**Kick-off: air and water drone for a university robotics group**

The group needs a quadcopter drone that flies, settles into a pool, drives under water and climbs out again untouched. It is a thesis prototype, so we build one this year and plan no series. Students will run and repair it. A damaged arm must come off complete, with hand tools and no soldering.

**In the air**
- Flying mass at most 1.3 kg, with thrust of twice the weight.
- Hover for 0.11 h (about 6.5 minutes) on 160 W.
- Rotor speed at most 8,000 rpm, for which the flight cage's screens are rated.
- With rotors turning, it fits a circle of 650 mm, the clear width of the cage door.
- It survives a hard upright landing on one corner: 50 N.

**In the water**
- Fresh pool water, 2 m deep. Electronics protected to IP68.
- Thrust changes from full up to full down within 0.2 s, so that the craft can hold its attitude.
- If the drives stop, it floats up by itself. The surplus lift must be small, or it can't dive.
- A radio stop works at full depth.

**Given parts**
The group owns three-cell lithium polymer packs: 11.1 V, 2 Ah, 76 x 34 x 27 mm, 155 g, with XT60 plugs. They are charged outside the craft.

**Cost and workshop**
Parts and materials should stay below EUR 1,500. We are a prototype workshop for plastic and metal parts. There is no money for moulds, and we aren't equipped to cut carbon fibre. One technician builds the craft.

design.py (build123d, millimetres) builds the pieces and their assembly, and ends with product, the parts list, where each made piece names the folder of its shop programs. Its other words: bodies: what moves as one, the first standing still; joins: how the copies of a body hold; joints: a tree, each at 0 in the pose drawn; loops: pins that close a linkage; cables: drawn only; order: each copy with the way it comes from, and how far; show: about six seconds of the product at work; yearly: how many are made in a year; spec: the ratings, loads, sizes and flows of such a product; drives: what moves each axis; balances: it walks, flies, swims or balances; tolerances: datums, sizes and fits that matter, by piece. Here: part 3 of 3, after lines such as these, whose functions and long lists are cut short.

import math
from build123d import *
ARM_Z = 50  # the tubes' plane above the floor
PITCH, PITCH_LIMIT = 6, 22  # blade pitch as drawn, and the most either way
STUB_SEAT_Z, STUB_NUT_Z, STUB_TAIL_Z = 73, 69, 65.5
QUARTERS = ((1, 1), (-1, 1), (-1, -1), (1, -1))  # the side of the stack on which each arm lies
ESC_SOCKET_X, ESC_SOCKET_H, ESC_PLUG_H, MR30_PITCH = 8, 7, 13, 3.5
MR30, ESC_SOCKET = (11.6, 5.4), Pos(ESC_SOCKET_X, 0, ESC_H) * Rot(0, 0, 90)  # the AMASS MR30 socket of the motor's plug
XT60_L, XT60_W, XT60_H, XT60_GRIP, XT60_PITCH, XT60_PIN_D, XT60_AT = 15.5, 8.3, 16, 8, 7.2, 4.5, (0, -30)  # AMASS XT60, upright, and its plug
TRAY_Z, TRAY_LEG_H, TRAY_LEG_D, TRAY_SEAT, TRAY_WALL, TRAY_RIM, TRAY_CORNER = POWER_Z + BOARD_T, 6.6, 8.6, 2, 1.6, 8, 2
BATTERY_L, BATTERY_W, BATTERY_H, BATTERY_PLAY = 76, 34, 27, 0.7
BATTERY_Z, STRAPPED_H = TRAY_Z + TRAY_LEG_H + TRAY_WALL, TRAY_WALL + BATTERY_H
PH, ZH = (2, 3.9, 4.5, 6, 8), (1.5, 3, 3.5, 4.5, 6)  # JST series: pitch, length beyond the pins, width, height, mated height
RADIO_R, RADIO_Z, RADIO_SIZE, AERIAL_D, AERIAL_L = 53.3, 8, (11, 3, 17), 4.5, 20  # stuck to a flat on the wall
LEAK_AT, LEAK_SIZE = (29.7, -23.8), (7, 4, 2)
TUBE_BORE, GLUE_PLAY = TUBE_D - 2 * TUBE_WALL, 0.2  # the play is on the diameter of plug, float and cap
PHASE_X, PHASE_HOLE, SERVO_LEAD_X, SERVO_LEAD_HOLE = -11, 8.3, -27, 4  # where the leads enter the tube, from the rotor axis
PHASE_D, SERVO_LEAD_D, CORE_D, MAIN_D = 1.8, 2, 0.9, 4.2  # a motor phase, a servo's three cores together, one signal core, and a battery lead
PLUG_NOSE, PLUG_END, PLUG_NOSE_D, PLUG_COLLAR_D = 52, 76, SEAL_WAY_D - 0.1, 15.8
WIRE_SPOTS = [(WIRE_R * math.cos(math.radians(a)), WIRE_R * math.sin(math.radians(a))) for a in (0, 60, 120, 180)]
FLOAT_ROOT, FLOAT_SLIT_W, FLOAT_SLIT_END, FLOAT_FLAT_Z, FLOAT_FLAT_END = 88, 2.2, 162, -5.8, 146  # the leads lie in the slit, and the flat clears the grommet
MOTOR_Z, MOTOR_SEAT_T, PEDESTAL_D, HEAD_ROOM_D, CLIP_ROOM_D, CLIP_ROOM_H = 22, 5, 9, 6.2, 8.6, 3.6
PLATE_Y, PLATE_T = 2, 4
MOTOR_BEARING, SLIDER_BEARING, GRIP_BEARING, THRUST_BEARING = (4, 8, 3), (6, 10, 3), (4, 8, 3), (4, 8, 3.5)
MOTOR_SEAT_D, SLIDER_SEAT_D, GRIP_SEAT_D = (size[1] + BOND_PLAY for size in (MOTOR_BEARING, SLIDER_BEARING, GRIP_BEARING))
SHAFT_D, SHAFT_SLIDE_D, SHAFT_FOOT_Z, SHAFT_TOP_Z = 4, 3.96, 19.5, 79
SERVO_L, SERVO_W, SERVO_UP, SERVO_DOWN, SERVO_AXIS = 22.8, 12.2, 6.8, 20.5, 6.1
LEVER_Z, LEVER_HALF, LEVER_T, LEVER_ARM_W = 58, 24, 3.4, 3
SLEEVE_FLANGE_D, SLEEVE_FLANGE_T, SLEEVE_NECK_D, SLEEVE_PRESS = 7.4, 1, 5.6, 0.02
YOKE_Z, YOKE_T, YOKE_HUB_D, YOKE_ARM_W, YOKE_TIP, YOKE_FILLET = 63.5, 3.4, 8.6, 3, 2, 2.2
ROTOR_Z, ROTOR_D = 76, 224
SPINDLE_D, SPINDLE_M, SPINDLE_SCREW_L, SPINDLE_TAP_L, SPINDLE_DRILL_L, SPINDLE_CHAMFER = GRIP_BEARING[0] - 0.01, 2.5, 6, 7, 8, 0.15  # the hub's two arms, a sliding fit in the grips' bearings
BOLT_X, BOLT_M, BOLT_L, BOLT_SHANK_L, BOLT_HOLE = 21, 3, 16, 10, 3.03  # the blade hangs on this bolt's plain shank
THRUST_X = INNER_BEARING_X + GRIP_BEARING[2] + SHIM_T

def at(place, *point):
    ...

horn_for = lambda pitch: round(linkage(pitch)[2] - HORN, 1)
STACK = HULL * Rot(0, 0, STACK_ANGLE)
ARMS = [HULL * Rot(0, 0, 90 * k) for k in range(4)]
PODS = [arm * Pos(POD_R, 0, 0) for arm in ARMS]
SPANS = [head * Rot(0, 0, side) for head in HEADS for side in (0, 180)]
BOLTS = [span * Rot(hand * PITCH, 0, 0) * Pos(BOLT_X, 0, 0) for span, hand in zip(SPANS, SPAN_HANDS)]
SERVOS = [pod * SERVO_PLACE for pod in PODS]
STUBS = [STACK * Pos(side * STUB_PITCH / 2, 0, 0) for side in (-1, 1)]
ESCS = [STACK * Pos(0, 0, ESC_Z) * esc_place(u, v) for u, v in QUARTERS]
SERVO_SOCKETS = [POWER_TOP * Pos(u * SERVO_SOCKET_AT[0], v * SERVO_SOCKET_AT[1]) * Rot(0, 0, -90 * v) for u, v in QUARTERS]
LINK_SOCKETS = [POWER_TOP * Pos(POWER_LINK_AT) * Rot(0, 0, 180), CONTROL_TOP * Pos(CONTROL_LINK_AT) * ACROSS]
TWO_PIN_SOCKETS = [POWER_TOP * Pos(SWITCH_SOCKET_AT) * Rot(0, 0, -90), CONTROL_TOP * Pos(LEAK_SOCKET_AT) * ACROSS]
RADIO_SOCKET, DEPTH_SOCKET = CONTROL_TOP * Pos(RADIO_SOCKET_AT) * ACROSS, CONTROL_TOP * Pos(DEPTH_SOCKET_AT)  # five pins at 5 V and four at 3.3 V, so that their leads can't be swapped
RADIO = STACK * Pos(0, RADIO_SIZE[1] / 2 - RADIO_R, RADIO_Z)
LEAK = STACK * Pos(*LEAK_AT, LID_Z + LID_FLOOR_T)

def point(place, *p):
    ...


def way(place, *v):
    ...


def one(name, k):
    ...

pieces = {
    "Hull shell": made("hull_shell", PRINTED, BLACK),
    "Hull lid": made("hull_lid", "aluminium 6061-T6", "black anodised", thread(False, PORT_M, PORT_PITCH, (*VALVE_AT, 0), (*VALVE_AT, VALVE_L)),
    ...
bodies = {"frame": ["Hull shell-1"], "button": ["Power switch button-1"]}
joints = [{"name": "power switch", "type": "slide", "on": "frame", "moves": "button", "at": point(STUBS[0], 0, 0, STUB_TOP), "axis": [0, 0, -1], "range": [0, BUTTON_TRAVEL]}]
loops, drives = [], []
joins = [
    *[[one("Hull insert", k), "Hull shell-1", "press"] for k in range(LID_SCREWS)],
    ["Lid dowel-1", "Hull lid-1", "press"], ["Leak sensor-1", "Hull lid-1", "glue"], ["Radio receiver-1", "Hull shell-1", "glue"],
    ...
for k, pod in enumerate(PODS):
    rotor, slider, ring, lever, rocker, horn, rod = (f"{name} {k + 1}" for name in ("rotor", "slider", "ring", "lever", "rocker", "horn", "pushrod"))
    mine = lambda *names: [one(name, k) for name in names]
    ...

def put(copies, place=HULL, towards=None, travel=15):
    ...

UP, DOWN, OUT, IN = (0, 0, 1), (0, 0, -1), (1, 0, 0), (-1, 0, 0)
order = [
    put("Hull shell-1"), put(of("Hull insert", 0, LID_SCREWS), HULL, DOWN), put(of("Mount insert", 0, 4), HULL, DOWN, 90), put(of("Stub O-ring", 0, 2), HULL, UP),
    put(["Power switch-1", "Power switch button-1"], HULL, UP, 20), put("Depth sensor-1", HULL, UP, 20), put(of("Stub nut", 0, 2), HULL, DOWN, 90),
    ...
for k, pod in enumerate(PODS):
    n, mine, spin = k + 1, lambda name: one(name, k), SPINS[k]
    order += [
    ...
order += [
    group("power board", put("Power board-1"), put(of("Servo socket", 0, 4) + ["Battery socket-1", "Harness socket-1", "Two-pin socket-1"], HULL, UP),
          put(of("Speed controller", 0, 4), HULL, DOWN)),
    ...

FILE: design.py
for j, span in enumerate(SPANS):
    bolt_way = [point(Pos(-BOLTS[j].position) * BOLTS[j], *step) for step in ((0, 0, -BOLT_L - 0.5), (30, 0, 0))]
    order += [put(one("Rotor blade", j), span, OUT, 10), {"put": [one("Blade bolt", j)], "path": bolt_way}, put(one("Blade nut", j), BOLTS[j], UP, 8)]


def cable(d, colour, *stations):
    """Each station is a place, a point in it, and the way in which the cable runs there."""
    return {"d": d, "finish": f"{colour} rubber", "through": [["frame", point(place, *p), way(place, *v)] for place, p, v in stations]}


def lead(colours, *stations):
    """Signal cores, one of each colour, side by side round one path."""
    radius, across, cores = CORE_D / 2 / math.sin(math.pi / len(colours)), Vector(1, 2, 3), [[] for _ in colours]
    for place, p, v in stations:
        along = Vector(way(place, *v))
        across = (across - along * across.dot(along)).normalized()
        for k, core in enumerate(cores):
            core.append((Pos(at(place, *p) + across.rotate(Axis((0, 0, 0), along), 360 * k / len(cores)) * radius), (0, 0, 0), along))
    return [cable(CORE_D, colour, *core) for colour, core in zip(colours, cores)]


def arch(place, start, end, top, r):
    """Stations that rise from one point, run level at this height, and come down on another, with bends of this radius at most."""
    a, b = Vector(*start[:2], top), Vector(*end[:2], top)
    r, ahead = min(r, (b - a).length / 2), (b - a).normalized()
    level = [a + ahead * r, b - ahead * r] if (b - a).length > 2 * r + 1 else [(a + b) / 2]
    return [(place, start, UP), *[(place, (*start[:2], top - r), UP)] * (top - r > start[2] + 1), *[(place, tuple(p), tuple(ahead)) for p in level],
            (place, (*end[:2], top - r), DOWN), (place, end, DOWN)]


# Supply rails and their cables:
#   11.1 V, 63 A at most (four motors of 15 A, and 3 A for the converters): battery, 12 AWG pair, XT60, two shunts and two MOSFETs on the power board;
#     from there a 20 A fuse to each speed controller and a 5 A fuse to the converters, so that a shorted motor leaves the rest running.
#     Like most hobby flight packs, the battery has no protection board: the flight controller reads its voltage and current, and it is charged outside the hull.
#     If it gives off gas, the relief valve opens at 0.5 bar; the valve's hole also takes the pump for the leak test.
#   6 V, 5 A: converter on the power board; three-core lead with the pulse signal to each servo, 1 A at stall. Its potentiometer is inside it.
#   5 V, 2 A: converter on the power board; twelve-core harness to the flight controller, and on to the receiver. It also carries the eight outputs.
#   3.3 V, 0.6 A: regulator on the flight controller, for its processor and inertial sensor, the depth sensor (I2C) and the leak sensor.
#   Each motor: three 20 AWG phases in one length from its windings, through pod, tube and potted plug, to its MR30 inside the hull. It has no brake and no encoder.
#     Its speed controller limits it to 15 A and governs it at 7600 rpm, 400 below the screens' limit; the blades still hold at the 11000 rpm of an unloaded motor on a full battery.
#     Under water the pitch is held at 8 degrees or more, outside the linkage's play. To hold depth, one opposite pair pushes up and the other down, and their difference in pitch trims it; a small difference in speed holds the heading.
#   Stop: the radio disarms the drives; the power switch, for when the rotors stand, opens the MOSFETs. At 433 MHz the link reaches 2 m down in pool water.
#     If it is lost, the craft climbs to the surface, or lands, and then disarms.
# The leads from arms and dome lie in loops, so that the lid and all that it carries comes out 70 mm while plugged in. The arms' plugs pass the seal bores.
# A new servo is spliced to the old one's lead beside the bracket, under a sealed sleeve. The battery's balance lead is left out
cables = []
BEND, IN_PLUG = 3.2 * PHASE_D, (PLUG_END, PLUG_NOSE)
for k, (arm, pod, (u, v)) in enumerate(zip(ARMS, PODS, QUARTERS)):
    side, into_arm = u * v, arm.inverse()
    *phase_spots, (servo_y, servo_z) = [(side * y, z) for y, z in WIRE_SPOTS]
    for i, (y, z) in enumerate(phase_spots):  # one above the other in the float's slit, then fanned out to the plug's holes
        x, r, rise = PHASE_X + (1 - i) * (PHASE_D + 0.1), BEND + (2 - i) * (PHASE_D + 0.1), BEND + (0 if z > 1 else 2)
        pin = at(into_arm * ESCS[k] * ESC_SOCKET, side * (1 - i) * MR30_PITCH, 0, ESC_PLUG_H)
        level = TUBE_BORE / 2 - r
        cables.append(cable(PHASE_D, "black", (pod, (x, 0, MOTOR_Z), DOWN), (pod, (x, 0, TUBE_BORE / 2), DOWN), (pod, (x - r, 0, level), IN), (arm, (FLOAT_ROOT, 0, level), IN),
                            *[(arm, (along, y, z), IN) for along in IN_PLUG], *arch(arm, (PLUG_NOSE - rise, y, z + rise), tuple(pin), 32 + 2 * i, BEND)))
    cables += lead(3 * ["black"], (SERVOS[k], (SERVO_AXIS, 0, 4 - SERVO_DOWN), OUT), (pod, (-26, 13, -25), (-0.3, -0.8, 0.6)), (pod, (SERVO_LEAD_X, 0, -11), UP),
                   (pod, (SERVO_LEAD_X, 0, -7.2), UP), (pod, (SERVO_LEAD_X - 4, 0, -4), (-1, 0, 0.1)), (arm, (FLOAT_ROOT, 0, -4), IN),
                   *[(arm, (along, servo_y, servo_z), IN) for along in IN_PLUG],
                   *arch(arm, (PLUG_NOSE - 8, servo_y, 8), tuple(at(into_arm * SERVO_SOCKETS[k], 0, 0, PH[4])), 42, BEND))
pack_top = BATTERY_Z + BATTERY_H
for side, colour in ((1, "red"), (-1, "black")):  # up from the pack's end and down beside it, well inside the hatch
    pole = (XT60_AT[0], XT60_AT[1] + side * XT60_PITCH / 2, TRAY_Z + XT60_H + XT60_GRIP)
    cables.append(cable(MAIN_D, colour, *arch(STACK, (BATTERY_L / 2 - 4, 3 * side - 9, pack_top), pole, pack_top + 3.2 * MAIN_D, 3.2 * MAIN_D)))
mated, ACROSS_STACK = (0, 0, ZH[4]), (0, 1, 0)
for pin, colour in enumerate(4 * ["white"] + ["red", "black"] + 6 * ["white"]):  # the harness is folded beside the battery
    x, flat = (pin - 5.5) * ZH[0], (5.5 - pin) * CORE_D
    cables.append(cable(CORE_D, colour, (LINK_SOCKETS[0], (x, 0, ZH[4]), UP), (STACK, (flat, 23, 26), UP), (STACK, (flat, 32, 26), DOWN), (STACK, (flat, 32, 13), DOWN),
                        (STACK, (flat, 41, 13), UP), (STACK, (flat, 41, 31), UP), (STACK, (flat, 34, 38), (0, -1, 0)), (STACK, (-x, 22, 38), (0, -1, 0)), (LINK_SOCKETS[1], (x, 0, ZH[4]), DOWN)))
cables += [
    *lead(["red", "black"], (STUBS[0], (0, 0, STUB_TAIL_Z), DOWN), (STACK, (-15, 1, 61), (-1, 0.4, 0)), (STACK, (-31, 8, 57), (-1, 0, -0.3)), (STACK, (-39, 0, 53), (0, -1, -0.1)),
          (STACK, (-28, -24, 51), (1, -1, 0)), (STACK, (-4, -41, 49), (1, -0.2, -0.2)), (STACK, (13, -41, 30), DOWN), (STACK, (13, -29, 17), (-0.2, 1, -0.5)),
          (TWO_PIN_SOCKETS[0], (0, 0, 12), DOWN), (TWO_PIN_SOCKETS[0], mated, DOWN)),
    *lead(["red", "green", "white", "black"], (STUBS[1], (0, 0, STUB_TAIL_Z), DOWN), (STACK, (15.5, 0, 60.5), OUT), (STACK, (24.5, 0, 53), DOWN), (STACK, (24.5, 0, 48), DOWN),
          (DEPTH_SOCKET, mated, DOWN)),
    *lead(["red", "black", "yellow", "white"], (RADIO, (3, 0, RADIO_SIZE[2]), UP), (STACK, (0, -44, 35), (-0.6, 1, 0.3)), (STACK, (-7, -28, 39), ACROSS_STACK), (RADIO_SOCKET, mated, DOWN)),
    *lead(["yellow", "black"], (LEAK, (0, 0, LEAK_SIZE[2]), UP), (STACK, (*LEAK_AT, 6), UP), (STACK, (44, -14, 18), (0.5, 1, 0.4)), (STACK, (46, 8, 30), (-0.2, 1, 0.5)),
          (STACK, (35, 17, 39), IN), (STACK, (14, -5, 38), (-1, -1, 0)), (TWO_PIN_SOCKETS[1], mated, DOWN)),
]


def flying(turns, pitches, seconds):
    """All four rotors turn on to this many turns, and take these blade pitches."""
    return {"move": {**{f"spin {k + 1}": 360 * turns for k in range(4)}, **{f"pitch {k + 1}": horn_for(pitch) for k, pitch in enumerate(pitches)}}, "seconds": seconds, "steady": True}


product = {
    "name": "Hybrid aerial-underwater quadcopter drone with variable-pitch rotors",
    "yearly": 1,  # a thesis prototype
    "pieces": pieces,
    "bodies": bodies,
    "joins": joins,
    "joints": joints,
    "loops": loops,
    "drives": drives,
    "balances": True,
    "cables": cables,
    "order": order,
    "show": [
        flying(2, (19, 19, 19, 19), 1.5),  # take off
        flying(4, (19, 12, 5, 12), 1),  # fly forward
        flying(4.5, (-8, -8, -8, -8), 1.5),  # dive, slowly, on a low negative pitch
        flying(5, (-12, 8, -12, 8), 1),  # turn under water, by the greater torque of one pair
        flying(7, (PITCH,) * 4, 1.5),  # surface, and end out of the water at the pitch as drawn
    ],
    "tolerances": {
        "Blade grip": {"general": "ISO 2768-fH", "features": [{"at": [THRUST_X, 0, GRIP_SEAT_D / 2], "size": "H7", "ra": 0.8}]},
        "Slider ring": {"general": "ISO 2768-fH", "features": [{"at": [0, SLIDER_SEAT_D / 2, 0], "size": "H7", "ra": 0.8}]},
        "Slider sleeve": {"general": "ISO 2768-fH", "features": [
            {"at": [SHAFT_D / 2, 0, 0], "size": "H7", "ra": 0.8}, {"at": [SLIDER_BEARING[0] / 2, 0, 0], "size": "h6", "ra": 0.8},
            {"at": [(SLEEVE_NECK_D + SLEEVE_PRESS) / 2, 0, YOKE_Z - LEVER_Z], "size": "h6"}]},
        "Pitch plate": {"general": "ISO 2768-fH", "features": [{"at": [SLEEVE_NECK_D / 2, 0, 0], "size": "H7"}]},
        "Motor shaft": {"general": "ISO 2768-fH", "features": [{"at": [SHAFT_D / 2, 0, MOTOR_Z + 10], "size": "h5"}, {"at": [SHAFT_SLIDE_D / 2, 0, YOKE_Z], "size": "h5", "ra": 0.4}]},
        "Rotor hub": {"general": "ISO 2768-fH", "features": [
            {"at": [SHAFT_SLIDE_D / 2, 0, 0], "size": "H7"}, *[{"at": [side * THRUST_X, 0, SPINDLE_D / 2], "size": "h5", "ra": 0.4} for side in (-1, 1)]]},
    },
    "spec": {
        "grams": 1150,  # with cables and fitted boards, a little under the 1.17 litres that it displaces
        "volts": 11.1, "watts": 160, "run_hours": 0.11, "ip": 68, "depth_m": 2, "rpm": 7600,
        "loads": [{"on": "Rotor hub-1", "newtons": 7.5, "way": list(UP)},  # full thrust
                  {"on": "Blade bolt-1", "newtons": 400, "way": way(SPANS[0], *OUT)},  # the pull of blade and bolt at 11000 rpm, if the governor fails
                  {"on": "Rotor blade-1", "newtons": 5.8, "way": list(UP), "at": point(SPANS[0], 0.76 * ROTOR_D / 2, 0, 0)},  # its lift in water at the motor's peak torque
                  {"on": "Servo bracket-1", "newtons": 50, "way": list(UP), "at": point(PODS[0], 0, PLATE_Y + PLATE_T / 2, -ARM_Z)}],  # a hard landing on one foot
    },
}
